Car makers' cabin designers settle headroom, entry, seating and reach long before a prototype exists. They need a car seat testing gantry: an open skeleton of a car cabin, with roof, pillars, door, floor, seats, wheel and pedals, that powered adjustment sets to the dimensions of a planned car while people sit in it. Four people must fit. Sitters get in over an entry step, through a door on the driver's side, and the opposite side stays open to observers.

The rig stands indoors on a level hall floor and is moved by crane. The seats are ordinary powered car seats with four M10 threads, 120 mm apart lengthwise and 399 mm across. The rig comes with the front two; the rear two change with the car under study. Sitters lean on, pull at and climb over whatever they can reach.

| Need | Target or limit |
|---|---|
| Volume | 2 a year |
| Build cost | at most €120,000 each |
| Size in every setting, door shut | 4.2 m long, 2.3 m wide, 2.9 m high |
| Mass | at most 1,400 kg |
| Loads | four sitters of 120 kg; 120 kg on the entry step; 500 N pull at the roof edge; 15 kg on the wheel |
| Roof height | at least 450 mm of travel |
| Cabin width | at least 350 mm of change |
| Floor height | at least 180 mm |
| Each seat | at least 300 mm lengthwise, 170 mm in height |
| Wheel | at least 220 mm in height and in reach, 20° of tilt |
| Pedals | at least 180 mm lengthwise, 80 mm in height |
| Any one setting, end to end | within 40 s |
| Supply | one 230 V 16 A outlet; 24 V on the rig, about 1,600 W |
| Stopping | ISO 13849, category 3 |

---

**A roof held from behind**

The roof decides the layout. It has to travel 450 mm with a sitter hanging on its edge, and people must get in below it. Lifting posts at the four corners would carry it with little bending, but the front pair would stand beside the door opening, just where the windscreen pillars must be free to move. I put two columns behind the rear seats and let the roof reach forward from them. Both sides stay open, and I pay with a moment.

The roof reaches 2.27 m from the columns. I estimate its mass at 177 kg and take that at half reach: 1,736 N × 1.135 m = 1,970 Nm. The 500 N pull at the tip adds 1,135 Nm, so 3.1 kNm in all. A plain 40 × 80 bar on each side would sag about 19 mm under its half of this, even if it were solid, and slotted profile is far from solid. So each side is a truss, with a 40 × 80 lower chord, a 40 × 40 upper chord and nine diagonals. The chord axes lie 267 mm apart, which leaves 1,550 Nm / 0.267 m = 5.8 kN in each chord.

Four size 25 guide blocks, 400 mm apart in height, take the moment: 3.1 kNm / 0.4 m = 7.8 kN a level, or 3.9 kN a block. The plate between chords and blocks bends under all of it, so it is 19 mm steel. Acetal pads stand 1.35 mm off the columns and only back the rails up. A 25 × 5 ball screw lifts 1,736 + 500 = 2,236 N and is rated for 2,500 N, which leaves 264 N for cables and friction. That is little on an estimated mass, so the roof has to be weighed, and the drag of its rods and guides worked out, before release. It would run back by itself, so its motor has a brake. If that one fails, the roof comes down on the sitters, so a second brake must hold the screw at its free end, which needs a longer journal there.

**Pillars that follow**

Driven windscreen and door pillars would add motors that the price can't carry. Mine are passive telescopes between ball joints, from posts at belt height to heads under the roof. The joints of the middle pillar stand 577 mm apart as first set, 546 mm of it in height, and 1,151 mm apart with the roof up and the post down. With their ends and overlap, two tubes of length L shut to L + 72 mm and draw to 2L + 10 mm. To reach 1,151 mm they would shut to 643 mm, which is already too long for the first setting. Four tubes shut to 431 mm and draw to 1,310 mm.

Bought lifting pillars of 250 mm stroke set the belt height. They stand on two side frames that move 200 mm each, so the cabin's width changes by 400 mm. The door hangs on the front left post and laps outside the middle one, so the front post can slide without driving it into anything. Level steel strikes cross an upright magnetic catch.

**A floor that rises level**

Floor, carriers, front seats, steering and pedals come to an estimated 513 kg, and the rear seats would add some 50 kg. With four sitters that is 1,043 kg, or 10.2 kN, and somebody on the step makes it 11.4 kN. Four separately driven jacks would twist the floor whenever one stopped. One 600 W brake motor turns all four through shafts and angle gears, which also saves three drives. Each jack is rated for 5 kN. A person at the step's edge, 900 mm from the middle, adds 1.2 × (0.5 + 900/660) = 2.2 kN to that side's pair, which then carries 7.4 kN of its 10 kN, and somewhat more on the left, where the steering sits. The front left jack gets the most: I put it near 4.4 kN if the floor stays stiff, but at about 5.3 kN, over its rating, if the floor twists freely and the seats stand forward. That is to be tested, but only after all four jacks have been replaced by 10 kN ones of the same lead and ratio, whose larger housings will move the shafts. Any height they add beyond 6 mm comes off the floor's travel, because the guide posts would then meet the lowered rear floor. The drive is rated for 14 kN at 10 mm/s. That is 140 W of lift, so the motor copes down to 23% efficiency. Every jack has a safety nut.

**Seats through a slot**

At its lowest, a seat carrier's beams lie about 20 mm over the floor. A scissor lift can't fold into that. I put the mechanism below: a trolley runs on rails under the floor, and a 420 mm arm with a parallel link rises through a 76 mm slot. From 26.5° to 67° the arm lifts 420 × (sin 67° − sin 26.5°) = 199 mm. Left open, the slot can take a heel ahead of the moving arm, so it needs a cover that bears a foot and follows the arm; how that makes way for the seat's head, which dips into the slot at the lowest place, has to be worked out.

The lowest place is the hardest. With 120 kg of sitter and about 40 kg of seat and cradle, the arm needs 1,570 N × 0.42 m × cos 26.5° = 590 Nm, and the axis is rated for 900 Nm. The actuator works 142 mm from the pivot there, so it pushes 4.2 kN of its 8 kN. The arm is 19 mm steel, 62 mm wide; across its bush hole, bending alone gives 51 MPa. A Tr16 × 4 screw moves each trolley with up to 3 kN, enough for a driver braced against the pedals.

**Wheel and pedals**

The steering platform rises on four ground shafts, and two guide rails on posts take the moment of a hand on the wheel. With the wheel fully rearward, 15 kg acts 1.14 m from the riser: 168 Nm. The lift is rated for 1 kN. The wheel's 147 N and the whole 69 kg of steering and pedals would ask 824 N. Tilt is rated for 150 Nm, where 15 kg at the hub needs 147 N × 0.171 m = 25 Nm. An in-line actuator of 1.5 kN moves the pedals lengthwise, and a screw lifts them.

**Forty drives, few kinds, two rigs a year**

A welded steel frame would need a jig, and then machining for every rail seat. At two a year the price rules that out, and the crane's limit favours aluminium too. The frame is 6063 slotted profile, sawn and drilled, whose slots take rails, brackets and later changes. Flat pieces are laser-cut from a few plate thicknesses, mostly 6061, with steel where bending or a magnet asks for it. Blocks are milled, tubes and line shafts sawn, and other round pieces turned. Twelve junction boxes a year can't pay for a mould, so they are printed in nylon powder.

Twenty-three of the forty axes share one screw drive in three sizes: two bearing blocks, nut block, coupling, gear motor and two limit switches. Spring pins take the blocks' thrust along the slots. The trapezoidal screws' lead angle of about 5° may creep, so the upright ones have brakes too. Seats, wheel, pedals, guides, motors and actuators are bought.

**Wires and stopping**

A free-standing cabinet turns the outlet's 230 V into 24 V: 24 A for the drives, 40 A for the floor and 4 A for logic, about 1,600 W. All drives can't run at once on that, so the controller staggers them. Each motor holds its own drive, and most need one lead to a fused box; the floor's motor has a supply cable of its own, and the seats' sideways actuators plug into their lift actuators.

Cables to the roof and floor hang in free loops. The roof's trunk, at its lowest, needs 431 + π × 50 + (123 − 100) = 611 mm between its clips and has 693 mm.

Stop buttons, an enabling button, contact pads under the roof, strips along it and switching feet under the steps form two monitored channels. They open two contactors in series: power goes, brakes close, encoders stay alive.

**Building and reaching it**

Profiles get their slot nuts first. Base and columns come together, then side frames and posts, floor drive, floor with carriers, pedals and steering, seats and console. The roof is built aside and lowered onto the column rails, and the columns are set plumb under its weight. Door, rods and wiring follow. Later, the floor panels lift out over the seat drives, four screws each.

**Against the brief**

- Build cost: not costed; the cut list and the bought parts have to be priced against the €120,000 before release. Profile, the shared screw drive, passive rods and the single floor motor serve it.
- Size: met. 3.80 m of 4.2 m with the steering fully forward, 2.03 m of 2.3 m wide over the bracket of the door's stop, 2.56 m of 2.9 m with the roof up, over its highest cable.
- Four sitters: there are four carriers, in rows at least 950 mm apart as first set. Leg and head room with the studied car's rear seats is still to be checked.
- Crane: the base has M16 eyes and steel soles at its corners. The load on each eye, and a way for the slings past the roof, must be worked out before the first lift.
- Mass: not yet shown to be within 1,400 kg, to be weighed once the larger jacks, second brake and slot covers are in. I put it at 1,100 kg; adding up the pieces gives more, about 1,240 kg with cables and 1,290 kg with rear seats. That leaves 110 kg for those additions, whose masses I have to add up first.
- Loads: the drives have the force, as worked above, but the front left jack may pass its rating with four sitters and somebody on the step, so this isn't met until the larger jacks are in. The jacks' load and the whole rig's stiffness and joints are then to be tested. I expect the roof tip to sag about 9 mm, and the wheel to sink 3 mm under 15 kg and 10 mm under a 500 N push.
- Roof 500 mm for the 450 mm asked, width 400 mm for 350 mm: met. Floor: 200 mm with the 5 kN jacks; that the taller ones leave 180 mm is still to be checked.
- Seats at least 350 mm lengthwise and 199 mm in height: met, against 300 mm and 170 mm. Their M10 studs match the threads, 120 mm apart lengthwise and 2 × 199.5 = 399 mm across.
- Wheel 250 mm, 250 mm and 25°, for 220 mm, 220 mm and 20°; pedals 200 mm and 100 mm, for 180 mm and 80 mm: met.
- Time: met for each axis once others have made way. The roof is slowest, 500 / 15 = 33 s of the 40 s. The time for making way comes on top, and has yet to be worked out.
- Supply: the three rails make 68 A × 24 V = 1,632 W, within the outlet's 3,680 W; the cabinet is still to be detailed and tested.
- Stopping: the circuit is laid out for category 3, to be tested; the roof's single brake falls short of it.

The passive rods have a price. With the roof fully down and the middle posts fully up, a rod would have to shut to 428 mm, 3 mm less than it can. The controller checks every step and refuses such combinations, so some axes reach their ends only after others make way.

The model that follows still has the 5 kN jacks, one roof brake and open floor slots. All three must be put right before anyone sits in the rig, so I can't release it to you yet.

design.py (build123d, millimetres) builds the pieces and their assembly, and ends with product, the parts list, where each made piece names the folder of its shop programs. Its other words: bodies: what moves as one, the first standing still; joins: how the copies of a body hold; joints: a tree, each at 0 in the pose drawn; stops: copies that meet at the end of a range; loops: pins that close a linkage; couples: gears, screws, belts and cables; springs: their two ends; cables: drawn only; order: each copy with the way it comes from, and how far; show: about six seconds of the product at work; carries: the load of its use; yearly: how many are made in a year; spec: the ratings, loads, sizes and flows of such a product; drives: what moves each axis; tools: tool points with their payload. Part 1 of 6:

FILE: design.py
"""Variable vehicle ergonomics test bed: a car cabin's skeleton whose roof, posts, floor, seats, wheel and pedals are set by 24 V drives.

x runs rearward from the base's front face, y across (the driver's side is -y), z up.
Sizes, then the pieces, then the layout, which places them and gives each its screw holes as a hole series.
"""

import math
from collections import defaultdict, namedtuple
from contextlib import contextmanager

from build123d import *


X, Y, Z = Vector(1, 0, 0), Vector(0, 1, 0), Vector(0, 0, 1)
SIDES = {"left": -1, "right": 1}
ON, UNDER = (Align.CENTER, Align.CENTER, Align.MIN), (Align.CENTER, Align.CENTER, Align.MAX)

# ---- Stock
SHEET, THIN, PLATE, SLAB = 3.04, 6.35, 9.53, 19.05
CORNER = 4
EDGE_BREAK = 0.3  # the cut edges of metal plates are broken on both faces, and drawn square

# ---- Slotted profiles: series 8 on a 40 grid, series 6 on a 30 grid. A slot's half is (across, deep).
GRID, SMALL_GRID = 40, 30
LIP, SLOT_DEPTH = 4.5, 12.5
SLOT = {GRID: [(4.1, 0), (4.1, LIP), (10, LIP), (10, 7), (4.5, SLOT_DEPTH)], SMALL_GRID: [(3.1, 0), (3.1, 3), (7.5, 3), (7.5, 4.5), (3, 9)]}
CORE = {GRID: 6.8, SMALL_GRID: 5}
VOID = [(12, 27), (7, 32), (7, 36)]  # half width and distance from the node between four cells
WEB_GAP = 18
KEY_HOLE, CONNECTOR, CONNECTOR_TONGUE = 7, (18, 2), (7.8, 16, 4)  # steel plate behind the lips; its tongue: wide, from the core, into the bar's own slot
END_CAPS = {"End cap 40": (40, 40), "End cap 80": (40, 80), "Square end cap": (80, 80), "Column end cap": (80, 160)}
SLOT_NUT, SLOT_NUT_L = [(3.9, 1), (3.9, LIP), (8, LIP), (8, 7.5), (4.6, 11)], 16

# ---- Screws, ISO 4762, 7380, 10642 and 4026. Every thread is set with medium threadlocker, which is listed as no join
PITCH = {4: 0.7, 5: 0.8, 6: 1, 8: 1.25, 10: 1.5, 12: 1.75, 16: 2}
TAP_DRILL = {4: 3.3, 5: 4.2, 6: 5, 8: 6.8, 10: 8.5, 12: 10.2, 16: 14}
THREADS = {"tap": {d: (PITCH[d], TAP_DRILL[d]) for d in PITCH}, "fine": {8: (1, 7), 12: (1.5, 10.5), 22: (1, 21)}}  # pitch and tap drill; switches and glands have fine threads
CLEARANCE = {4: 4.5, 5: 5.5, 6: 6.6, 8: 9, 10: 11}
HEAD = {4: 7, 5: 8.5, 6: 10, 8: 13, 10: 16}
BUTTON_HEAD = {4: 7.6, 5: 9.5, 6: 10.5, 8: 14, 10: 17.5}
KEY, LOW_KEY = {4: 3, 5: 4, 6: 5, 8: 6, 10: 8}, {4: 2.5, 5: 3, 6: 4, 8: 5, 10: 6}
FLUSH_HEAD, SET_SCREW = 2.24, (6, 8)
LENGTHS = (8, 10, 12, 14, 16, 20, 25, 30, 35, 40, 45, 50, 55, 60, 65, 70, 80, 90, 100, 110, 120, 130)

# ---- Spring pins, ISO 8752: they take the thrust of bearing blocks and truss nodes along their slots, and the line shafts' torque
SPRING_PIN_D, SPRING_PINS = 5, {"Short spring pin": 16, "Long spring pin": 30}

# ---- Profile rail guides, ISO 12090 sizes
Guide = namedtuple("Guide", "width height sunk block_w block_h block_l across along screw thread")  # thread: the depth of the block's blind holes
GUIDE = {15: Guide(15, 15, 5.3, 34, 28, 61, 26, 26, 4, 5), 20: Guide(20, 17.5, 8.5, 44, 30, 77, 32, 36, 5, 6), 25: Guide(23, 22, 9, 48, 40, 84, 35, 35, 6, 8)}
TIP_ROOM, BLOCK_SUNK = 0.5, 7.5  # under a screw's tip; the counterbore that gives a stock screw that room in a thick plate

# ---- Screw drives: screw, flange nut, two bearing blocks, coupling, gearmotor and two limit switches
Kit = namedtuple("Kit", "lead bearing through half_w half_h length foot foot_screw coupling_d coupling_l motor_d motor_holes screw "
                        "nut_d nut_l flange_d flange_t nut_holes mount mount_screw collar switch_l")
KIT = {
    12: Kit(3, "728", 21, 31, 20, 40, 25, 5, 19, 24, 36, 15.5, 4, 18, 25, 35, 5, 13.5, 12, 5, 12, 50),
    16: Kit(4, "7200", 26, 39, 25, 48, 32, 6, 25, 30, 45, 19.5, 5, 24, 25, 44, 6, 17, 16, 6, 16, 60),
    25: Kit(5, "7204", 42, 58, 40, 60, 48, 8, 39, 38, 63, 28, 6, 40, 45, 62, 10, 25.5, 30, 10, 28, 75),
}
BEARING = {"728": (8, 24, 8), "7200": (10, 30, 9), "7204": (20, 47, 14), "6003": (17, 35, 10)}
BEARING_PRESS, BUSH_PRESS = 0.02, 0.05
COLLAR_T = 1.5  # the journals lie inside the roots of Tr12x3 (8.5) and Tr16x4 (11.5), DIN 103; a hardened collar makes the shoulder whole
Motor = namedtuple("Motor", "kit length shaft watts ratio grams")
MOTORS = {  # every upright screw has a brake, since a lead angle of 5 degrees may creep
    "Gearmotor 30 W": Motor(12, 105, "Motor shaft 12", 30, 8, 450), "Brake gearmotor 30 W": Motor(12, 130, "Pedal motor shaft", 30, 8, 600),
    "Gearmotor 60 W": Motor(16, 135, "Motor shaft 16", 60, 12, 950), "Brake gearmotor 60 W": Motor(16, 165, "Steering motor shaft", 60, 12, 1200),
    "Gearmotor 150 W": Motor(16, 175, "Seat motor shaft", 150, 12, 1350), "Brake gearmotor": Motor(25, 210, "Motor shaft 25", 150, 16, 3200)}
NUT_BLOCKS = {  # kit, width, back from the axis, reach to the face that it is screwed to
    "Small nut block": (12, 36, 19, 23), "Short nut block": (16, 46, 23, 28), "Wide nut block": (16, 72, 23, 45),
    "Post nut block": (16, 46, 23, GUIDE[15].block_h + PLATE + 20 - KIT[16].foot), "Lift nut block": (16, 72, 23, GUIDE[25].block_h + SLAB - KIT[16].half_h),
    "Long nut block": (16, 48, 39, 82), "Roof nut block": (25, 104, 34, 80)}
NUT_BLOCK_L = {**{piece: KIT[size].nut_l for piece, (size, *_) in NUT_BLOCKS.items()}, "Long nut block": 72}
COUPLING_GAP, SPIDER, FOOT_INSET, FOOT_PIN, PLUG = 4, 8, 11, 13, (14, 12, 16)  # PLUG: across, high, from the motor's end
CLAMP_KEY_HOLE = (6, 9)  # reaches the coupling's screw when a motor is changed: across, from the motor's face
SWITCH_D, SWITCH_THREAD, SWITCH_NUT = 8, 16, (13, 4)  # M8x1, IEC 60947-5-2: set by its thread to trip 0.5 past the working range, and locked by a nut
RUN_OUT, OVERRUN = 1, 1.5  # past the working range: the tripped drive has halted; the nut meets its bearing block

# ---- Base
BASE_L, BASE_Y, BASE_Z, BASE_H, BASE_T = 3160, 960, 20, 160, 80
BASE_TOP, BASE_IN = BASE_Z + BASE_H, BASE_Y - BASE_T
JACK_X, DRIVE_X, RAIL_X = (470, 2600), 1520, (680, 1350, 2300)  # cross members
BED_TOP, LOW_TOP, MEMBER_TOP = BASE_Z + SLAB, BASE_Z + 40, BASE_Z + 80
JACK_BED, BED_STRAP = (-85, 55), (120, 160)  # the bed: from and to, about its jacks
FOOT_X, FOOT_D = (200, 1580, 2960), 56  # levelling feet
EYE = (63, 35, 27)  # DIN 580 M16: outside, inside, thread
SOLE_REACH, SOLE_SCREWS = 120, 65  # from the corner post's axis: on the crane, the beams rest on a steel sole that hangs in the post's four cores

# ---- Column and roof
COLUMN_X, COLUMN_Y, COLUMN_TOP, COLUMN_TIE_Z = 2980, 280, 2272, 720
COLUMN_FRONT, COLUMN_OUT, COLUMN_IN = COLUMN_X - 80, COLUMN_Y + 40, COLUMN_Y - 40
COVER_Z, COVER = 200, [(318, 0), (318, 1075), (230, 1075), (230, 1200)]
COVER_SCREWS = (40, 540, 1040)
BRACE_LEAN, BRACE_L, BRACE_HEAD = 4, 636, (96, 76, 38)
PENDANT_Y, PENDANT_Z, PENDANT, PENDANT_ENTRY = -260, 890, (76, 60, 235), 40
PENDANT_PLATE, PENDANT_SCREWS, STOP_THREAD = (92, 72), (26, 24.5), (22, 10)  # the terminal's four inserts and the stop button's M22x1, IEC 60947-5-1
BRACKETS = {"Corner bracket": (40, 36, (20,)), "Column bracket": (160, 36, (40, 130))}  # leg, width, screws from the corner
BRACKET_T = 6
BRACE_X = BASE_L - 60 + 20 / math.cos(math.radians(BRACE_LEAN)) + 20 * math.tan(math.radians(BRACE_LEAN))
ROOF_RANGE = (-150, 350)
ROOF_TIP, ROOF_Y, ROOF_Z, TRUSS_GAP, TOP_TIP = 630, 300, 1810, 207, 1080
CHORD_TOP = ROOF_Z + 80
TOP_Z = CHORD_TOP + TRUSS_GAP + 20
CARRIAGE_X = COLUMN_FRONT - GUIDE[25].block_h - SLAB
CARRIAGE_Z, CARRIAGE_BLOCKS, ROOF_NUT_Z, ROOF_RAIL_Z = (1430, 2147), (1480, 1880), 1655, 1280
CARRIAGE_WINDOW, DOUBLER = (360, 100, 1520), (340, 130)
SIDE_CHEEK, GUIDE_CHEEK = (2766, 1715), (143, 288, 1749)  # front edge and foot; width, height and foot
CHEEK_SCREWS, CHEEK_WINDOWS = (1775, 1940, 2020), [(64, 20, 72, 245), (34, 20, 72, 27)]  # a window's length, width and place
WEAR_PAD, PAD_SCREWS, PAD_PEGS = (36, 270, 112), (-78, 25, 78), (-122, 122)  # the pegs are screws whose tips take the pad's drag
WEAR_PAD_T, PAD_PEG_L = 5, 12  # the rails guide the roof; the pads back them up, and clear the columns by more than portal and carriage scatter
HOME_SWITCH, HOME_MAGNET = (84, 32, 22), (18, 4)
# Switching pads under the headers and strips beside the roof rails are the lowest things over a sitter, and lie in the safety loop
GUARD, GUARD_SPACER, GUARD_SPACER_Y, CONTACT_PAD_T = (-96, 50), (18, 50), 190, 10
CONTACT_STRIP, STRIP_X, STRIP_TABS = (20, 24), (960, 2680), (100, 860, 1620)
RAIL_STOP, RAIL_STOP_X = (10, 18), 2150
NODE_X, DIAGONALS, TRUSS_ANGLE, NODE_FACE, NODE_FLAT, NODE_GRIP, NODE_PIN = 922, 9, 48, 32, 14, 4.5, 11
TRUSS_SIN, TRUSS_COS = math.sin(math.radians(TRUSS_ANGLE)), math.cos(math.radians(TRUSS_ANGLE))
NODE_H, NODE_MID = NODE_FACE * TRUSS_COS, (NODE_FLAT + NODE_FACE * TRUSS_SIN) / 2
DIAGONAL_L = (TRUSS_GAP - NODE_H) / TRUSS_SIN
NODE_STEP = 2 * NODE_MID + DIAGONAL_L * TRUSS_COS
ROOF_TIES, TOP_TIES = (660, 1420, 2170), (1128, 1944)
HEADERS = {"A": (1080, (-370, 30)), "B": (1565, (-30, 270)), "C": (2555, (-270, 30))}  # x, range
HEADER_Y, HEADER_TOP, SADDLE_BLOCK = 515, ROOF_Z - GUIDE[15].block_h - PLATE, 58
SADDLE = [(-78, -28), (78, -28), (78, 18), (70, 18), (70, 60), (46, 60), (46, 18), (-78, 18)]
HEAD_Y, HEAD_T, HEAD_RANGE, HEAD_BLOCKS, HEAD_NUT_Y = 620, 38, (-75, 75), (335, 400), 330
HEAD_ARM = [(-15, 300), (45, 300), (45, 601), (-15, 601), (-15, 342), (-80, 342), (-80, 318), (-15, 318)]
HEAD_Z, HEAD_LUG, HEAD_DROP, HEAD_SCREWS = 1660, 12, 24, (-2, 32)
ROOF_HEAD = [(-12, -24), (12, -24), (12, 14), (45, 14), (45, 70), (-12, 70)]
FRONT_HEAD = [(0, -26), (12, -26), (12, 14), (45, 14), (45, 70), (-20, 70), (-20, -6)]
HEADS = {"A": "Front head", "B": "Roof head", "C": "Rear head"}
FRONT_SEAT = (-10, -16)  # middle of the front head's slanted face

# ---- Side frames, posts and door
SIDE_Y, SIDE_X, SIDE_RANGE = 800, (100, 3065), (-190, 10)
SIDE_BLOCKS, SIDE_NUT_Y, SIDE_PLATE, SIDE_SCREWS, SIDE_LUG = (670, 820), 700, (180, 230), 75, (80, 180)
SIDE_Z = MEMBER_TOP + GUIDE[20].block_h + PLATE
SIDE_TOP = SIDE_Z + 40
Post = namedtuple("Post", "x slide lift sensor plate")
POSTS = {"A": Post(375, (-150, 150), (-200, 50), -1, "Front top plate"), "B": Post(1525, None, (-240, 10), -1, "Middle top plate"),
         "C": Post(2695, (-50, 250), (-200, 50), 1, "Rear top plate")}
POST_TOP, POST_BLOCK, POST_RAIL_L, POST_BED = 1040, 72, 510, (190, 118)
PILLAR, PILLAR_IN, PILLAR_L, PILLAR_IN_L, PILLAR_FLOOR, PILLAR_HOLES = 80, 74, 460, 588, 13, 22
POST_FOOT = [(-115, -67), (115, -67), (115, 59), (12, 59), (12, 108), (-12, 108), (-12, 59), (-115, 59)]
FIXED_FOOT = (210, 116)
TOP_PLATES = {"Front top plate": (-72, 82), "Middle top plate": (-104, 45), "Rear top plate": (-45, 72)}
TOP_PLATE_W, CATCH_NOSE = 84, (-150, -14)  # the nose carries the door's catch: its tip, and its inner edge
SENSOR_OFF, POST_SENSOR, SENSOR_ROD = 58, 22, 6
SLIDE_SENSOR, SENSOR_PADS, SENSOR_AXIS, SENSOR_SIDE, SENSOR_Y = (390, 26, 20), (180, 320), 12, 13, 860
SLIDE_SENSORS = {"A": (497, 325), "C": (2467, 2400)}  # x of the case's mouth and of the rod's eye
SENSOR_STAND = (44, 35, GUIDE[15].block_h + PLATE + SLAB)
# The ball studs of the A and C rods lean to the middle of their rods' swing. A wedge: outline, seat of the stud, its angle, screws
REAR_LEAN = 20
REAR_DROP = math.tan(math.radians(REAR_LEAN))
Wedge = namedtuple("Wedge", "piece outline seat angle screws")
WEDGES = {"A": Wedge("Rod wedge", [(-48, 0), (4, 0), (4, 8), (-16, 28), (-30, 28), (-48, 18)], (-6, 18), 45, (-26, -39)),
          "C": Wedge("Rear wedge", [(-14, 0), (40, 0), (40, 18 + 12 * REAR_DROP), (12, 18 + 12 * REAR_DROP), (-14, 18 - 14 * REAR_DROP)], (0, 18), 90 + REAR_LEAN, (18, 32))}
REAR_HEAD = [(u, v + u * REAR_DROP) for u, v in ROOF_HEAD[:2]] + ROOF_HEAD[2:]
DOOR_X, DOOR_Z, DOOR_MID, DOOR_GAP, DOOR_SWING = (460, 1412), (643, 1037), 898, 3, 70
DOOR_Y = SIDE_Y + PILLAR_IN / 2 + SLAB + PLATE + 20  # the door laps outside the B post with a finger's gap, wherever the A post stands
HINGE_Z, HINGE, HINGE_PIN, HINGE_SCREWS = (725, 1001), (40, 56, 8, 12), 12, 16  # HINGE: leaf's width, height, thickness, axis off the face
HINGE_AT = (DOOR_X[0] - DOOR_GAP / 2 - POSTS["A"].x, SIDE_Y - DOOR_Y - 20 - HINGE[3])  # from the pillar's axis
HINGE_CHEEK = [(-63, 0), (-63, -90), (-10, -130), (80, -130), (80, 0)]
HINGE_PACKER, PACKER_SCREWS = [(-30, -2), (-30, -100), (0, -126), (30, -126), (30, -2)], [(-18, -40), (18, -40), (-18, -90), (18, -112)]
HINGE_SHOE = [(82, 3), (40.3, 3), (40.3, -40.3), (-10, -40.3), (-10, -62), (42, -105), (82, -105)]  # from the pillar's axis
# Level strikes on the door's bars cross an upright catch on the B post, so the door latches at every place of the A slide
CATCH, CATCH_X, CATCH_ARM = (225, 24, 14), 1390, [(-15, 0), (55, 0), (55, -40), (15, -225), (-15, -225)]
STRIKE_H, STRIKE_SCREWS = 22, (20, 85, 150)
STRIKE_X = tuple(CATCH_X - travel + k * CATCH[1] / 2 for travel, k in zip(POSTS["A"].slide[::-1], (-1, 1)))
DOOR_STOP, DOOR_STOP_R, DOOR_SWITCH, DOOR_SWITCH_R = (40, 40), 120, (40, 14, 26), 72  # they hang under the top plate's ear, so far along the open door

# ---- Pillar rods and roof rails
TUBE_D, TUBE_WALL = (38.1, 31.75, 25.4, 19.05), 1.5
RODS = {"Long": (570, 3), "Pillar": (355, 4), "Short": (298, 4)}  # tube length, stages
STAGES = ("outer", "middle", "inner", "core")
BALL_D, BALL_RISE, SOCKET_L, TUBE_START, SPIGOT, STUD_L = 20, 20, 16, 30, 12, 9
GLAND_L, GLAND_LIP, PISTON_L, BOND_GAP, GLAND_PLAY, PISTON_PLAY = 22, 2, 28, 0.24, 0.25, 0.35
TAILS, COLLAR_D = (0, SPIGOT, 2 * SPIGOT, 2 * SPIGOT + GLAND_LIP), 28  # where each tube starts in the shut rod; the least collar that lands on the gland before it

# ---- Floor
FLOOR_X, FLOOR_Y, FRAME_Z, FLOOR_RANGE = (-460, 2730), 560, 280, (0, 200)
FRAME_MID, FRAME_TOP = FRAME_Z + 40, FRAME_Z + 80
FLOOR_TOP, FLOOR_IN = FRAME_TOP + PLATE, FLOOR_Y - 80
FLOOR_MEMBERS = (-420, 60, 560, 2690)
DECK_X, SEAM = (520, 2530), 1
PANELS = ("Front panel", "Floor panel", "Console panel", "Floor panel", "Floor panel")  # they lift out over the drives
PANEL_L, PANEL_SCREWS, HATCH_X = (DECK_X[1] - DECK_X[0]) / len(PANELS) - SEAM, 105, 1720  # HATCH_X: the gap between the carriers
SEAT_Y, BAY, FLOOR_SLOT, SLOT_X = 360, 80, 76, (670, 2450)
DECK_SCREWS, STEP_SCREWS, STEP_BAR_SCREWS = range(-950, 951, 190), range(-720, 721, 240), (30, 160, 290)  # from a plate's middle; along a step bar
STEP_X, STEP_Y, STEP_NOTCH, LEG_Z, LEG_FOOT = (682, 2308), 920, (1430, 1600, 860, 30), 236, (44, 53)
STEP_BARS = (STEP_X[0] + 20, STEP_NOTCH[0] - 80, STEP_NOTCH[1] + 25, STEP_X[1] - 20)
JACK_Y, JACK_GUIDE_Y, JACK_TOP = 330, 394, 357
JACK, JACK_BOLTS, JACK_OFF, WORM_OFF = (80, 72, 62), (30, 26), 8, 25  # a 5 kN cube jack: the housing's middle and the worm lie ahead of the screw
JACK_SCREW_D, JACK_KIT = 18, KIT[16]._replace(nut_d=28, nut_l=SLAB, flange_d=48, nut_holes=19)
SAFETY_NUT, SAFETY_DOGS, WEAR_GAP, STOP_WASHER = (32, 12), (4, 12), 1, (32, 4)  # the dogs: across, from the axis
JACK_PLATE_Z = BED_TOP + JACK[2] + OVERRUN + SAFETY_NUT[1] + WEAR_GAP + JACK_KIT.flange_t
HANGER_OFF, JACK_PLATE, SHAFT_FOOT = 90, (168, 126), (66, 38)
ANGLE_GEAR, GEAR_CENTRES, LIFT_GEAR, STUB, STUB_D, LINE_D = (64, 64, 100), 40, (76, 80, 90), 22, 12, 15.875
LINE_COUPLING, LINE_PLAY, LINE_PIN = (30, 50, 13), 0.5, 9  # across, long, gap between the hubs; play at each end of a shaft; its pin from the hub's end
CROSS_Z = BED_TOP + JACK[2] / 2
LINE_Z, LINE_GAP = CROSS_Z + GEAR_CENTRES, LINE_COUPLING[2] + LINE_PLAY
SHAFT_D, BUSH_D, CRADLE_SHAFT_D, CRADLE_BUSH_D, BUSH_FLANGE_T = 20, 32, 25, 40, 8
SHAFT_SEAT, CRADLE_BUSH_SEAT = SHAFT_D - 0.03, CRADLE_BUSH_D - BUSH_PRESS
Bush = namedtuple("Bush", "bore outside length flange holes")  # the sizes of LMF20, LMF20L and LMF25L
BUSHES = {"Short ball bush": Bush(SHAFT_D, BUSH_D, 42, 54, 43), "Long ball bush": Bush(SHAFT_D, BUSH_D, 80, 54, 43),
          "Cradle plain bush": Bush(CRADLE_SHAFT_D, CRADLE_BUSH_D, 112, 62, 51)}
TROUGH, TROUGH_Z = (76.2, 50.8, 3.175), 360
OUTRIGGER_X, OUTRIGGER_L, FRONT_SOCKET_X = -45, 70, -145
SOCKET = (56, 110, 50)

# ---- Seat carriers; outlines are seen from the side, from the arm's pivot
CARRIERS = {"driver seat": (1015, -1, (-170, 180)), "front right seat": (875, 1, (-30, 320)),
            "rear left seat": (1965, -1, (-220, 180)), "rear right seat": (1965, 1, (-220, 180))}  # pivot's x, side, range
PIVOT_Z, ARM_L, ARM_W, ARM_ANGLE, ARM_RANGE, LEVER_L, LEVER_R = 185, 420, 62, 45, (-18.5, 22), 160, 22
ARM_TURN = {**dict.fromkeys(CARRIERS, 0), "front right seat": -15}  # as set, from ARM_ANGLE
LINK_OFF, LINK_W, LINK_EYE = (39, -37), 20, 18
CHEEK_OUT = BAY - 20 - GUIDE[20].block_h
CHEEK_IN = CHEEK_OUT - PLATE
TROLLEY_CHEEK = [(215, 160), (-88, 160), (-88, 115), (-28, -18), (24, -62), (116, -62), (215, 85)]
DRIVE_CHEEK = TROLLEY_CHEEK[:-1] + [(290, 24), (290, 115)]
TROLLEY_BLOCKS, TROLLEY_NUT, TROLLEY_SPACER, SPACER_D = (10, 170), 248, (100, -45), 22
TROLLEY_BOLTS, TROLLEY_ROWS = 18, (10, 36, 62)
RAM_ANGLE, RAM_REACH, TRUNNION_D, RAM, RAM_NOSE, RAM_ROD = 55, 165, 16, (100, 34, -30, 105), 54, 20  # RAM: width, thickness, from, to
RAM_MOTOR = [(105, -50), (105, 50), (180, 50), (180, -15), (205, -20), (205, -46), (165, -50)]
PIN_D, PIN_PLAY, PIN_HEAD, PIN_GROOVE, PIN_TAIL = 20, 0.05, (25, 3), (19, 1.3), 4  # groove for DIN 471
PIN_GRIP = 2 * CHEEK_OUT + 0.8  # leaves the groove free with both cheeks at the top of their rolling tolerance
TRUNNION_SEAT = 18
PIVOT_BUSH = (24, 9, 30, 10.5)  # seat, its length, collar, its length
CRADLE, CRADLE_TILT, CRADLE_SHAFTS, CRADLE_Y, CRADLE_RANGE = (-70, 62), 7, 85, 190, (-40, 40)
HEAD_CHEEK = [(-188, 106), (-192, 48), (-20, -24), (30, -64), (66, -48), (48, 80)]
CARRIER_BEAM = [(-224, 22), (-224, 15), (-90, -33), (90, -33), (224, 15), (224, 22)]
BEAM_TOP, BEAM_DEPTH, SEAT_STUDS = 22, 55, 60
SEAT_STUD, SEAT_NUT = (10, 85, 15), (16, 8.4, 11.4)  # across, long, in the runner; ISO 7040 across flats, hexagon, high
SHIFT_RAM, SHIFT_MOTOR, SHIFT_FLANGE = (46, 105, 16), 172, (33, 6)  # case, its length, rod; the in-line motor behind the flange; its screws from the axis, thickness
SHIFT_PLUG = -40  # its plug's angle from the flange's ears

# ---- Seat, from the middle of its carrier beams. Rows: along, half width, back, front, hollow of the front.
CUSHION = [(-312, 170, 190, 232, 0), (-300, 215, 150, 258, 2), (-265, 242, 108, 274, 10), (-200, 250, 92, 280, 24), (-100, 252, 80, 274, 42),
           (0, 252, 68, 256, 50), (100, 250, 58, 232, 46), (200, 246, 50, 204, 30), (270, 236, 52, 180, 12), (296, 205, 76, 156, 2)]
BACK_AT, BACK_LEAN = (228, 176), 22
BACKREST = [(-40, 205, -50, 60, 4), (20, 238, -72, 105, 30), (120, 252, -78, 145, 70), (240, 256, -76, 156, 84), (350, 252, -74, 138, 72),
            (450, 244, -72, 106, 44), (530, 234, -72, 78, 20), (585, 222, -94, 60, 8), (630, 200, -96, 38, 3), (655, 150, -62, 6, 0)]
HEADREST_AT, HEADREST_LEAN, HEADREST_STEMS, HEADREST_UP = (444, 778), 6, 55, {"driver seat": 12, "front right seat": 56}
HEADREST = [(0, 70, -28, 30, 0), (14, 104, -46, 52, 0), (50, 122, -54, 70, 0), (100, 124, -58, 70, 0), (150, 116, -58, 58, 0), (182, 98, -50, 36, 0), (194, 62, -28, 10, 0)]
SHELL, SHELL_Y = [(-272, 215), (-230, 85), (60, 42), (300, 30), (325, 200), (230, 225), (80, 190)], (215, 262)
SWITCH_PANEL, SWITCHES_PROUD = [(-236, 240), (-246, 180), (-200, 118), (-80, 118), (16, 192)], 14
RUNNER, SEAT_PAN = (440, 34, 26), (430, 440, 60)
BUCKLE_AT, BUCKLE_LEAN = (130, 170), 30
BUCKLE = {"stalk": ((-12, 12, -15, 130), 6), "buckle": ((-20, 20, 120, 200), 24)}  # outline, thickness

# ---- Centre console
CONSOLE_X, CONSOLE_Z, CONSOLE_TIP, CONSOLE_FOOT = 1520, 795, 1040, (120, 80)
CONSOLE_CHEEK = [(-172, 0), (-165, 58), (-100, 52), (60, 22), (95, 12), (95, -18), (-60, -18)]
STOP_BOX, STOP_BOX_X, STOP_BOX_ENTRY = (84, 60, 40), 1420, (9, 12)  # the sitters' own stop button
CONSOLE_KNOBS, KNOB, SELECTOR_LEAN = ((-140, 28), (45, 0)), (36, 23), 22

# ---- Steering
STEER_SHAFTS, STEER_SHAFT_L, STEER_Z_RANGE, STEER_POST_Y, STEER_POST_L, STEER_NUT_Z = (-250, 62), 545, (-110, 140), 60, 615, 770
PLATFORM_Z, PLATFORM_Y, PLATFORM_TIES = 745, 580, (-305, 125)
PLATFORM_X = FLOOR_MEMBERS[1] - 80 - GUIDE[25].block_h - 2 * SLAB
PLATFORM_RAIL_Z, PLATFORM_BLOCKS, LIFT_PACKER = 485, (640, 790), (54, 206)  # the rail takes the moment of a hand on the wheel
LIFT_LUG, LIFT_LUG_SCREWS = (-42, 138, 612, 818), (-24, 40, 120)  # from and to in y and z; y of the screws
RISER_POST_X, RISER_POST_Y = PLATFORM_X - 80 - GUIDE[25].block_h - SLAB, -180  # a second rail, beside the riser, keeps that moment out of the platform beam
RISER_LUG = [(-380, -80), (-270, -80), (-230, -133), (-160, -133), (-160, 90), (-380, 90)]  # y, and z from the platform's top
RISER_LUG_SCREWS, RISER_SCREWS = (-350, -270, -175), (22, 72)  # y on the platform beam; up the riser
STEER_BEAM_X, STEER_BEAM_Z, STEER_X_RANGE, STEER_BLOCKS, STEER_NUT_X = (-355, 520), 945, (-125, 125), (-180, -20), -135
TABLE_TOP = STEER_BEAM_Z - 40 - GUIDE[25].block_h
TABLE = [(-225, -36), (-147, -36), (-147, -88), (-123, -88), (-123, -36), (35, -36), (35, 76), (-225, 76)]
STEER_SENSOR, STEER_SENSOR_Y, SENSOR_WALL, SENSOR_LUG = (190, 375), 62, (180, 80 + GUIDE[25].block_h + SLAB), (24, 122)
WHEEL_AT, WHEEL_TILT, TILT_RANGE, WHEEL_LOCK = (921, 1160), 23, (-8, 17), 90
TILT_PIVOT, TILT_PIN, YOKE_AT = (-171, 22), (-112, -36), (690, 965)  # the first two along the wheel's axis and above it
THRUST_WASHER, TILT_PLAY = (12.2, 24, 1.5), 0.8  # ISO 6525; the head's end play between the arms is more than beam, washers and head scatter
WHEEL_HEAD = (-190, -102, -50, 38, 2 * GRID - 2 * THRUST_WASHER[2] - TILT_PLAY)  # from, to, below, above, width
WHEEL_BORE, WHEEL_SEAT, BEARING_SLEEVE, LOCK_R, LOCK_SCREW = 30, 70, (34.925, 2), 30, 6
STEER_ARM = [(405, 910), (515, 910), (515, 985), (490, 1036), (728, 1036), (784, 1104), (752, 1140), (695, 1076), (405, 1076)]
ARM_SCREWS, SHOULDER = (425, 495), (12, 12, 16)  # ISO 7379 shoulder screw: across, shoulder, thread
TILT_RAM, TILT_LINK = (120, 80, 44), (12, 12)  # link: shank, eye's radius
TILT_MOTOR = 36  # it lies on top of the ram, behind a belt case
SPRING_UNIT, TILT_SENSOR = (46, 24), (40, 52)
RIM, RIM_D, RIM_ARC, HUB = 168, 36, 42, (210, 140, 56)
DISPLAY_X, DISPLAY_AT, DISPLAY_LEAN, DISPLAY = 472, (62, 140), 35, (100, 200)

# ---- Pedals
PEDAL_X_RANGE, PEDAL_Z_RANGE = (-100, 100), (0, 100)
PEDAL_RAIL_X, PEDAL_BLOCKS, PEDAL_CARRIAGE = 80, (215, 295), (150, 210)
PEDAL_POST_X, PEDAL_POST_L, PEDAL_LIFT_BLOCKS, PEDAL_NUT_Z = 270, 250, (440, 510), 480
PEDAL_SLIDE = [(-62, -66), (39, -66), (39, -12), (80, -12), (80, 12), (39, 12), (39, 58), (-62, 58)]
PEDAL_RAM, PEDAL_RAM_MOTOR, PEDAL_RAM_Z, PEDAL_STAND = (55, 433, 25), 150, 512, [(50, 0), (50, 80), (20, 290)]
TOE_AT, TOE_ANGLE, TOE, TOE_SCREWS = (612, 373), 37, (290, 410), (90, 230)
TOE_BACK_X = PEDAL_POST_X + 20 + GUIDE[15].block_h + SLAB + PLATE
TOE_BACK_Z = (382, 544)
PEDALS, PEDAL_SLOT = {"brake pedal": -75, "accelerator": 85}, (120, 72)
PEDAL_HINGE, PEDAL_SWING, PEDAL_L, PEDAL_SPRING = (135, -8), 12, 145, (85, -42, 10, 24, 2.2)  # spring: along, from, to, across, wire
PEDAL_PROUD = 8  # the tread is a wedge: floored, it lies level with the toe plate and so far above it

# ---- Junction boxes and their board
BOX, BOX_WALL, BOX_FLOOR, HOOD_SEAT = (260, 156, 75), 3, 6, 4
BOARD, BOARD_Z, BOARD_HOLES = (220, 100, 1.6), 16, [(u, v) for u in (-104, 104) for v in (-44, 44)] + [(0, -8)]
OUTLETS, OUTLET_PITCH, OUTLET_Z, GROMMET = 10, 19.5, 24, (10.4, 13, 17, 2)  # GROMMET: bore, seat, lip, its thickness
BOARD_HOLE_D, SOCKET_PEGS = 3.7, (3, 43.4, 12.6, 21)  # Mini-Fit Jr. pegs: across, from the middle, apart on an outlet and on the inlet
HOOD_SCREWS, BOX_SCREWS, TAPPER = (123, 71), [(-119, -12), (119, -12)], (3.5, 13, 2.7)
LIMITER, LIMITER_HEAD = {6: 10, 8: 14}, (4, 2)  # head: wider by, thick
SIDE_BOX_X, ROOF_BOX_Z = 1960, 1950

# ---- Cables: diameters, bend radius in diameters, and the lanes that they lie in
SLEEVE, LIFT_CABLE, TRUNK, LEAD, SIGNAL, SWITCH_LEAD, BEND = 26, 14, 10, 8, 6, 2.3, 5
INLET_BEND = BOX[1] / 2 + 4 * TRUNK + 3
LEAD_RISER = LEVER_L + 55  # a seat lift's lead rises so far ahead of the arm's pivot
BUNDLES = ([(2770, 215), (2590, 200), (2480, 30), (2240, 42), (2030, 20), (1790, 32), (1400, 15), (1080, 62), (1000, 5)],  # x, height over the lower chords
           [(2790, 200), (2660, 180), (2520, 15), (2170, 15), (1900, 28), (1560, 15)])
BASE_LANE, FLOOR_LANE, SIDE_LANE, FRONT_LANE, BUNDLE_Y = 111, 156, 664, -560, -205
CABLE_ARM, CABLE_ARM_X = (30, -14, 200), (900, 1250, 2250)  # width, from and to across the side beam's middle
CABLE_HANGER = [(105, -138), (105, 6), (260, 6), (260, 72), (250, 72), (250, 20), (91, 20), (91, -128)]  # half, from the frame's underside
CABLE_HANGER_X = (1300, 2050, 2400)
TRAY, TRAY_Y, TRAY_X = (76.2, 25.4, 3.175), 82, (250, 1590, 2935)  # trays carry the base's cables over the turning shafts
CHANNELS = {"Cable trough": (*TROUGH, 2 * FLOOR_Y), "Front cable tray": (*TRAY, TRAY_X[1] - TRAY_X[0] - SEAM), "Rear cable tray": (*TRAY, TRAY_X[2] - TRAY_X[1])}
CHAINS, CHAIN_Y, CHAIN_LINKS, CHAIN_LINK, CHAIN_WALL = ((0, -1), (1, -1), (1, 1)), 420, 11, (30, 36, 24), 3  # CHAINS: base end and side; the link's pitch, width, height
CHAIN_BRACKET, CHAIN_EYE = [(54, -18), (54, 18), (16, 60), (16, 128)], (0, 112, 12)  # half, from the side beam's middle
GLAND_THREAD, SPLITTER, SAFETY_LEAD = (12, 8), (130, 30, 24), 5  # the safety loop's own leads

# ---- Service loops: each cable to the roof or the floor hangs free between a clip on the base and a hold on the lift
CLIPS = {TRUNK: "Trunk clip", SIGNAL: "Signal clip"}  # rubber-lined P-clips
CLIP_W, CLIP_RING, CLIP_TAB, CLIP_REACH, CLIP_SCREW = 15, 3, 1.6, 15, 6  # band's width; band with lining; both tabs; from the screw to the cable's sheath
LOOP_Z, LOOP_CLIP_Z = {"roof": 1580, "floor": 60}, {"roof": 2040, "floor": 370}  # a loop's lowest point, and its clip on the base
LOOP_INSET, ARCH = 8, {TRUNK: 50, SIGNAL: 70}  # the legs lean off the faces that they are clipped to; a cable's rise over its clip
CARRIAGE_CLIP_Z, CARRIAGE_CLIP_Y, CARRIAGE_LANE = 1760, {TRUNK: 160, SIGNAL: 200}, {TRUNK: 80, SIGNAL: 65}  # the lane: y of the run from the window up to the clip
FLOOR_CLIP_Y, HANGER_CLIP_Z, FRONT_LOOP_W = -170, 200, 120

# ---- Cut list of the profiles: width, height, length
BARS = {
    "Base beam": (80, 160, BASE_L - 2 * BASE_T), "Base end": (80, 160, 2 * BASE_IN), "Corner post": (80, 80, BASE_H - 10),
    "Low member": (80, 40, 2 * BASE_IN), "Rail member": (80, 80, 2 * BASE_IN),
    "Column": (160, 80, COLUMN_TOP - MEMBER_TOP), "Column tie": (160, 80, 2 * COLUMN_IN), "Column spine": (80, 40, COLUMN_TOP - COLUMN_TIE_Z - 120),
    "Brace": (80, 40, BRACE_L), "Pendant post": (80, 40, PENDANT_Z - THIN - BASE_Z),
    "Lower chord": (40, 80, CARRIAGE_X - ROOF_TIP), "Upper chord": (40, 40, CARRIAGE_X - TOP_TIP), "Diagonal": (30, 30, DIAGONAL_L),
    "Roof tie": (40, 40, 2 * ROOF_Y - 40), "Header": (80, 40, 2 * HEADER_Y),
    "Side beam": (120, 40, SIDE_X[1] - SIDE_X[0]), "Hinge bar": (40, 40, POST_TOP - DOOR_Z[0]),
    "Door bar": (40, 40, DOOR_X[1] - DOOR_X[0]), "Door middle bar": (40, 40, DOOR_X[1] - DOOR_X[0] - 80), "Door upright": (40, 40, DOOR_Z[1] - DOOR_Z[0] - 80),
    "Floor beam": (80, 80, FLOOR_X[1] - FLOOR_X[0]), "Floor member": (80, 80, 2 * FLOOR_IN), "Nose member": (80, 80, 2 * FLOOR_IN),
    "Slot beam": (40, 80, FLOOR_MEMBERS[3] - FLOOR_MEMBERS[2] - 80), "Pedal beam": (40, 80, FLOOR_MEMBERS[2] - FLOOR_MEMBERS[1] - 80),
    "Hanger": (80, 80, FRAME_Z - JACK_PLATE_Z - SLAB), "Outrigger": (80, 80, OUTRIGGER_L),
    "Step beam": (40, 80, STEP_X[1] - STEP_X[0] - 80), "Step bar": (40, 80, STEP_Y - FLOOR_Y - 40), "Step leg": (40, 40, FRAME_TOP - LEG_Z),
    "Console post": (80, 40, CONSOLE_Z - 20 - FLOOR_TOP - PLATE), "Console arm": (40, 40, CONSOLE_X + 40 - CONSOLE_TIP),
    "Steering sill": (80, 80, FLOOR_MEMBERS[1] - FLOOR_MEMBERS[0] - 80), "Steering post": (80, 80, STEER_POST_L),
    "Platform beam": (80, 80, 2 * PLATFORM_Y), "Platform tie": (40, 40, 2 * PLATFORM_Y),
    "Riser": (80, 80, TABLE_TOP - SLAB - PLATFORM_Z), "Steering beam": (80, 80, STEER_BEAM_X[1] - STEER_BEAM_X[0]),
    "Pedal post": (40, 80, PEDAL_POST_L),
}

# Guide rails: size, length, pitch of the screws. The 60 mm holes between them are capped flush
RAILS = {"Side rail": (20, 460, 180), "Post rail": (15, POST_RAIL_L, 120), "Column rail": (25, COLUMN_TOP - ROOF_RAIL_Z, 180), "Roof rail": (15, 2060, 240),
         "Head rail": (15, 300, 120), "Seat rail": (20, 1600, 120), "Steering rail": (25, 510, 60), "Platform rail": (25, FRAME_TOP + STEER_POST_L - PLATFORM_RAIL_Z, 60),
         "Pedal rail": (15, 360, 120), "Pedal lift rail": (15, 245, 180)}
LEAD_SCREWS = {f"Lead screw {NUT_BLOCKS[block][0]}x{stroke}": (block, stroke) for block, strokes in (
    ("Small nut block", (100, 150, 300, 400)), ("Wide nut block", (200, 250, 300)), ("Long nut block", (350, 400)), ("Roof nut block", (500,))) for stroke in strokes}
SHAFTS = {"Floor guide shaft": (SHAFT_D, JACK_PLATE_Z + SLAB + BUSH_FLANGE_T + FLOOR_RANGE[1] + OVERRUN - BED_TOP),
          "Steering guide shaft": (SHAFT_D, STEER_SHAFT_L), "Cradle shaft": (CRADLE_SHAFT_D, 2 * CRADLE_Y)}
LINE_SHAFTS = {piece: between - 2 * (STUB + LINE_GAP) for piece, between in (
    ("Front line shaft", DRIVE_X - JACK_X[0] + WORM_OFF - (LIFT_GEAR[0] + ANGLE_GEAR[0]) / 2),
    ("Rear line shaft", JACK_X[1] - WORM_OFF - DRIVE_X - (LIFT_GEAR[0] + ANGLE_GEAR[0]) / 2), ("Cross shaft", JACK_Y - (ANGLE_GEAR[1] + JACK[1]) / 2))}

# Thickness of the flat pieces
THICK = {
    **dict.fromkeys(["Corner sole", "Bed strap", "Chain bracket", "Side plate", "Side lug", "Post bed", *TOP_PLATES, "Door top plate", "Catch top plate",
                     "Hinge cheek", "Strike", "Short strike", "Saddle", "Doubler", "Guide cheek", *PANELS, "Floor strip", "Rear floor", "Left step", "Right step",
                     "Trolley cheek", "Drive cheek", "Head cheek", "Console foot", "Console cheek", "Steering arm", "Tilt link", "Pedal carriage", "Toe back", "Toe plate"], PLATE),
    **dict.fromkeys(["Corner cap", "Post foot", "Fixed foot", "Hinge packer", "Catch arm", "Rod wedge", "Rear wedge", "Carriage", "Head arm", "Left head arm",
                     "Jack bed", "Jack plate", "Shaft foot", "Lift arm", "Lift link", "Carrier beam", "Cable arm", "Cable hanger", "Actuator stand",
                     "Lift lug", "Riser lug", "Lift packer", "Platform end", "Steering table", "Sensor wall", "Sensor lug", "Pedal slide", "Toe gusset"], SLAB),
    **dict.fromkeys(["Side cheek", "Display plate", "Pendant plate", "Guard plate"], THIN),
    "Column cover": SHEET, "Wear pad": WEAR_PAD_T, "Hinge shoe": 12, "Roof head": HEAD_T, "Front head": HEAD_T, "Rear head": HEAD_T, "Truss node": SMALL_GRID, "Brace head": BRACE_HEAD[2],
}


def slant(angle):
    """The direction in the side view that rises rearward by this angle."""
    return X * math.cos(math.radians(angle)) + Z * math.sin(math.radians(angle))


def polar(length, angle, start=(0, 0)):
    return start[0] + length * math.cos(math.radians(angle)), start[1] + length * math.sin(math.radians(angle))


def corners(u, v):
    return [(-u, -v), (u, v), (u, -v), (-u, v)]


def mirrored(half):
    """A whole outline from its right half."""
    return half + [(-u, v) for u, v in reversed(half)]


def by_open_door(along, off):
    """From the A pillar's axis: a point so far along the open door, and so far off its outer face."""
    return polar(HINGE[3] - off, 90 - DOOR_SWING, polar(along, -DOOR_SWING, HINGE_AT))


TRUNNION = polar(RAM_REACH, RAM_ANGLE, (-LEVER_L, 0))
CRADLE_BORES = [polar(k * CRADLE_SHAFTS, -CRADLE_TILT, CRADLE) for k in (-1, 1)]
PIVOT_AT, PIN_AT = (polar(v, WHEEL_TILT + 90, polar(u, WHEEL_TILT, WHEEL_AT)) for u, v in (TILT_PIVOT, TILT_PIN))
TILT_LINK_L = math.dist(PIN_AT, YOKE_AT)


# ======== Features that many pieces share

# One hole of a series: "clear", "sunk" (counterbore), "flush" (countersink), "blind", "tap" or "fine"; the drill goes on to "drilled" if it is blind.
ScrewHole = namedtuple("ScrewHole", "kind d depth drilled at out")
HOLES = defaultdict(list)
DRILL_POINT = 0.3


def screw_holes(piece):
    """Cuts the piece's hole series into the part that is being built."""
    series = defaultdict(list)
    for hole in HOLES[piece]:
        series[(*hole[:4], hole.out)].append(Plane(hole.at, z_dir=hole.out))
    for (kind, d, depth, drilled, _), mouths in series.items():
        with Locations(mouths):
            if kind == "flush":
                Cone(d / 2 - depth, d / 2, depth, align=UNDER, mode=Mode.SUBTRACT)
            else:
                Cylinder(d / 2, depth, align=UNDER, mode=Mode.SUBTRACT)
            if drilled:
                drill = THREADS[kind][d][1] if kind in THREADS else d
                Cylinder(drill / 2, drilled, align=UNDER, mode=Mode.SUBTRACT)
                with Locations((0, 0, -drilled)):
                    Cone(0, drill / 2, DRILL_POINT * drill, align=UNDER, mode=Mode.SUBTRACT)


def outline(points, radius=CORNER):
    """A polygon with rounded corners."""
    turn = sum(a[0] * b[1] - a[1] * b[0] for a, b in zip(points, points[1:] + points[:1]))
    with BuildSketch() as sketch:
        Polygon(*(points if turn > 0 else points[::-1]), align=None)
        if radius:
            fillet(sketch.vertices(), radius)
    return sketch.sketch


def span(u0, u1, v0, v1):
    return [(u0, v0), (u1, v0), (u1, v1), (u0, v1)]


def centred(w, h):
    return span(-w / 2, w / 2, -h / 2, h / 2)


def flat(piece, points, bores=(), radius=CORNER):
    """A flat piece: its outline, its bores (x, y, d) and its screw holes."""
    with BuildPart() as part:
        with BuildSketch():
            add(outline(points, radius))
            for x, y, d in bores:
                with Locations((x, y)):
                    Circle(d / 2, mode=Mode.SUBTRACT)
        extrude(amount=THICK[piece])
        screw_holes(piece)
    return part.part


def turned(points, piece=None):
    """A round piece from its half section, given as (diameter, z)."""
    with BuildPart() as part:
        with BuildSketch(Plane.XZ):
            add(outline([(d / 2, z) for d, z in points], 0))
        revolve(axis=Axis.Z)
        screw_holes(piece)
    return part.part


def rod(d, z0, z1, at=(0, 0), plane=Plane.XY, mode=Mode.ADD):
    """A cylinder along the plane's normal, in the part that is being built."""
    with Locations(plane.location * Pos(*at, z0)):
        Cylinder(d / 2, z1 - z0, align=ON, mode=mode)


def bore(d, z0, z1, at=(0, 0), plane=Plane.XY):
    rod(d, z0, z1, at, plane, Mode.SUBTRACT)


def slab(points, z0, z1, radius=0, plane=Plane.XY, mode=Mode.ADD):
    """An outline extruded along the plane's normal, in the part that is being built."""
    extrude(plane.offset(z0) * outline(points, radius), z1 - z0, dir=plane.z_dir, mode=mode)


def dog(d0, d1, z0, z1, start, angle, mode=Mode.ADD):
    """A sector of a ring about z: the stop of a hinge."""
    revolve(Rot(0, 0, start) * (Plane.XZ * outline(span(d0 / 2, d1 / 2, z0, z1), 0)), Axis.Z, angle, mode=mode)


# ======== Slotted profiles

def cells(size):
    """Middles of the grid's cells across a profile of this size."""
    grid = min(size, GRID)
    return [grid / 2 - size / 2 + k * grid for k in range(size // grid)]


def profile_section(w, h):
    grid, rim = min(w, h, GRID), []
    half = [(-u, v) for u, v in SLOT[grid]]
    for k, (along, deep) in enumerate(((w, h), (h, w)) * 2):
        side = [(-along / 2, 0)] + [(c + u, v) for c in cells(along) for u, v in mirrored(half)]
        rim += [polar(v - deep / 2, 90 * k + 90, polar(u, 90 * k)) for u, v in side]
    nodes_x, nodes_y = ([c + GRID / 2 for c in cells(size)[:-1]] for size in (w, h))
    with BuildSketch() as section:
        Polygon(*rim, align=None)
        fillet([v for v in section.vertices() if abs(v.X) + abs(v.Y) > (w + h) / 2 - 1], grid / 10)
        with Locations([(u, v) for u in cells(w) for v in cells(h)]):
            Circle(CORE[grid] / 2, mode=Mode.SUBTRACT)
        for u in nodes_x or [0]:
            for v in nodes_y or [0]:
                for nodes, size, at, turn in ((nodes_x, h, v, 0), (nodes_y, w, u, -90)):
                    if nodes:
                        walls = [size / 2 - way * at for way in (1, -1)]
                        up, down = ([(a, b + wall - GRID) for a, b in VOID] if wall <= GRID else [(VOID[0][0], WEB_GAP)] for wall in walls)
                        with Locations(Pos(u, v) * Rot(0, 0, turn)):
                            add(outline(mirrored([(a, -b) for a, b in reversed(down)] + up), 0), mode=Mode.SUBTRACT)
    return section.sketch


def profile(piece):
    w, h, length = BARS[piece]
    with BuildPart() as part:
        extrude(profile_section(w, h), length)
        screw_holes(piece)
    return part.part


def make_brace():
    """Its foot is mitred to stand flat on the base."""
    w, h, length = BARS["Brace"]
    with BuildPart() as part:
        extrude(Plane.XY.offset(-w / 4) * profile_section(w, h), length + w / 4)
        split(bisect_by=Plane.XY.rotated((0, BRACE_LEAN, 0)))
        screw_holes("Brace")
    return part.part

def make_base_beam():
    return profile("Base beam")


def make_base_end():
    return profile("Base end")


def make_corner_post():
    return profile("Corner post")


def make_low_member():
    return profile("Low member")


def make_rail_member():
    return profile("Rail member")


def make_column():
    return profile("Column")


def make_column_tie():
    return profile("Column tie")


def make_column_spine():
    return profile("Column spine")


def make_pendant_post():
    return profile("Pendant post")


def make_lower_chord():
    return profile("Lower chord")


def make_upper_chord():
    return profile("Upper chord")


def make_diagonal():
    return profile("Diagonal")


def make_roof_tie():
    return profile("Roof tie")


def make_header():
    return profile("Header")


def make_side_beam():
    return profile("Side beam")


def make_hinge_bar():
    return profile("Hinge bar")


def make_door_bar():
    return profile("Door bar")


def make_door_middle_bar():
    return profile("Door middle bar")


def make_door_upright():
    return profile("Door upright")


def make_floor_beam():
    return profile("Floor beam")


def make_floor_member():
    return profile("Floor member")


def make_nose_member():
    return profile("Nose member")


def make_slot_beam():
    return profile("Slot beam")


def make_pedal_beam():
    return profile("Pedal beam")


def make_hanger():
    return profile("Hanger")


def make_outrigger():
    return profile("Outrigger")


def make_step_beam():
    return profile("Step beam")


def make_step_bar():
    return profile("Step bar")


def make_step_leg():
    return profile("Step leg")


def make_console_post():
    return profile("Console post")


def make_console_arm():
    return profile("Console arm")


def make_steering_sill():
    return profile("Steering sill")


def make_steering_post():
    return profile("Steering post")


def make_platform_beam():
    return profile("Platform beam")


def make_platform_tie():
    return profile("Platform tie")


def make_riser():
    return profile("Riser")


def make_steering_beam():
    return profile("Steering beam")


def make_pedal_post():
    return profile("Pedal post")


# ======== Base and column

def make_corner_cap():
    return flat("Corner cap", centred(BASE_T, BASE_T))


def make_corner_sole():
    half = BASE_T / 2
    return flat("Corner sole", [(-half, -half), (SOLE_REACH, -half), (SOLE_REACH, half), (half, half), (half, SOLE_REACH), (-half, SOLE_REACH)])


def make_jack_bed():
    return flat("Jack bed", span(*JACK_BED, SEAM - BASE_IN, BASE_IN - SEAM))


def make_bed_strap():
    return flat("Bed strap", centred(*BED_STRAP))


def make_column_cover():
    return flat("Column cover", mirrored(COVER))


def make_brace_head():
    w, h, _ = BRACE_HEAD
    return flat("Brace head", span(-w / 2, w / 2, 0, h), radius=2)


def make_pendant_plate():
    return flat("Pendant plate", centred(*PENDANT_PLATE))


def make_shaft_foot():
    return flat("Shaft foot", centred(*SHAFT_FOOT), [(0, 0, SHAFT_SEAT)])


def line_shaft(piece):
    with BuildPart() as part:
        Cylinder(LINE_D / 2, LINE_SHAFTS[piece], align=ON)
        screw_holes(piece)
    return part.part


def make_front_line_shaft():
    return line_shaft("Front line shaft")


def make_rear_line_shaft():
    return line_shaft("Rear line shaft")


def make_cross_shaft():
    return line_shaft("Cross shaft")


# ======== Screw drives

def bearing_block(size):
    kit = KIT[size]
    _, outside, width = BEARING[kit.bearing]
    with BuildPart() as part:
        with BuildSketch():
            RectangleRounded(2 * kit.half_w, 2 * kit.half_h, 2)
        extrude(amount=kit.length)
        with Locations((0, 0, kit.length)):
            CounterBoreHole(kit.through / 2, (outside - BEARING_PRESS) / 2, width + COLLAR_T)
        chamfer(part.faces().sort_by(Axis.Z)[-1].inner_wires()[0].edges(), 0.5)
        screw_holes(f"Bearing block {size}")
    return part.part


def make_bearing_block_12():
    return bearing_block(12)


def make_bearing_block_16():
    return bearing_block(16)


def make_bearing_block_25():
    return bearing_block(25)


def nut_block(piece):
    size, width, back, reach = NUT_BLOCKS[piece]
    with BuildPart() as part:
        with BuildSketch():
            add(outline(span(-back, reach, -width / 2, width / 2), 2))
            Circle(KIT[size].nut_d / 2, mode=Mode.SUBTRACT)
        extrude(amount=NUT_BLOCK_L[piece])
        chamfer(part.faces().sort_by(Axis.Z)[-1].inner_wires()[0].edges(), 0.5)
        screw_holes(piece)
    return part.part


def make_small_nut_block():
    return nut_block("Small nut block")


def make_short_nut_block():
    return nut_block("Short nut block")


def make_wide_nut_block():
    return nut_block("Wide nut block")


def make_post_nut_block():
    return nut_block("Post nut block")


def make_lift_nut_block():
    return nut_block("Lift nut block")


def make_long_nut_block():
    return nut_block("Long nut block")


def make_roof_nut_block():
    return nut_block("Roof nut block")


# ======== Roof

def make_carriage():
    w, h, z = CARRIAGE_WINDOW
    with BuildPart() as part:
        with BuildSketch():
            add(outline(span(-COLUMN_OUT, COLUMN_OUT, 0, CARRIAGE_Z[1] - CARRIAGE_Z[0])))
            with Locations((0, z - CARRIAGE_Z[0])):
                RectangleRounded(w, h, 20, mode=Mode.SUBTRACT)
        extrude(amount=SLAB)
        screw_holes("Carriage")
    return part.part


def make_doubler():
    return flat("Doubler", centred(*DOUBLER))


def make_side_cheek():
    return flat("Side cheek", span(0, CARRIAGE_X + SLAB - SIDE_CHEEK[0], 0, CARRIAGE_Z[1] - SIDE_CHEEK[1]))


def make_guide_cheek():
    with BuildPart() as part:
        with BuildSketch():
            add(outline(span(0, GUIDE_CHEEK[0], 0, GUIDE_CHEEK[1])))
            for length, width, u, v in CHEEK_WINDOWS:
                with Locations((u, v)):
                    SlotOverall(length, width, rotation=90, mode=Mode.SUBTRACT)
        extrude(amount=PLATE)
        screw_holes("Guide cheek")
    return part.part


def make_wear_pad():
    return flat("Wear pad", centred(*WEAR_PAD[:2]))


def make_truss_node():
    toe = 1.5
    foot = NODE_FLAT / 2 + (NODE_H - toe) * TRUSS_SIN / TRUSS_COS
    return flat("Truss node", mirrored([(foot, 0), (foot, toe), (NODE_FLAT / 2, NODE_H)]), radius=0)


def make_saddle():
    return flat("Saddle", SADDLE, radius=3)


def make_head_arm():
    return flat("Head arm", HEAD_ARM, radius=3)


def make_left_head_arm():
    """The same blank, counterbored from its other face."""
    return flat("Left head arm", HEAD_ARM, radius=3)


def make_guard_plate():
    return flat("Guard plate", span(*GUARD, -HEADER_Y, HEADER_Y), radius=10)


def head_block(piece, points):
    with BuildPart() as part:
        with BuildSketch() as side:
            Polygon(*points, align=None)
            fillet(side.vertices().sort_by_distance((*points[2], 0))[0], 6.5)
        extrude(amount=HEAD_T)
        screw_holes(piece)
    return part.part


def make_roof_head():
    return head_block("Roof head", ROOF_HEAD)


def make_front_head():
    return head_block("Front head", FRONT_HEAD)


def make_rear_head():
    return head_block("Rear head", REAR_HEAD)
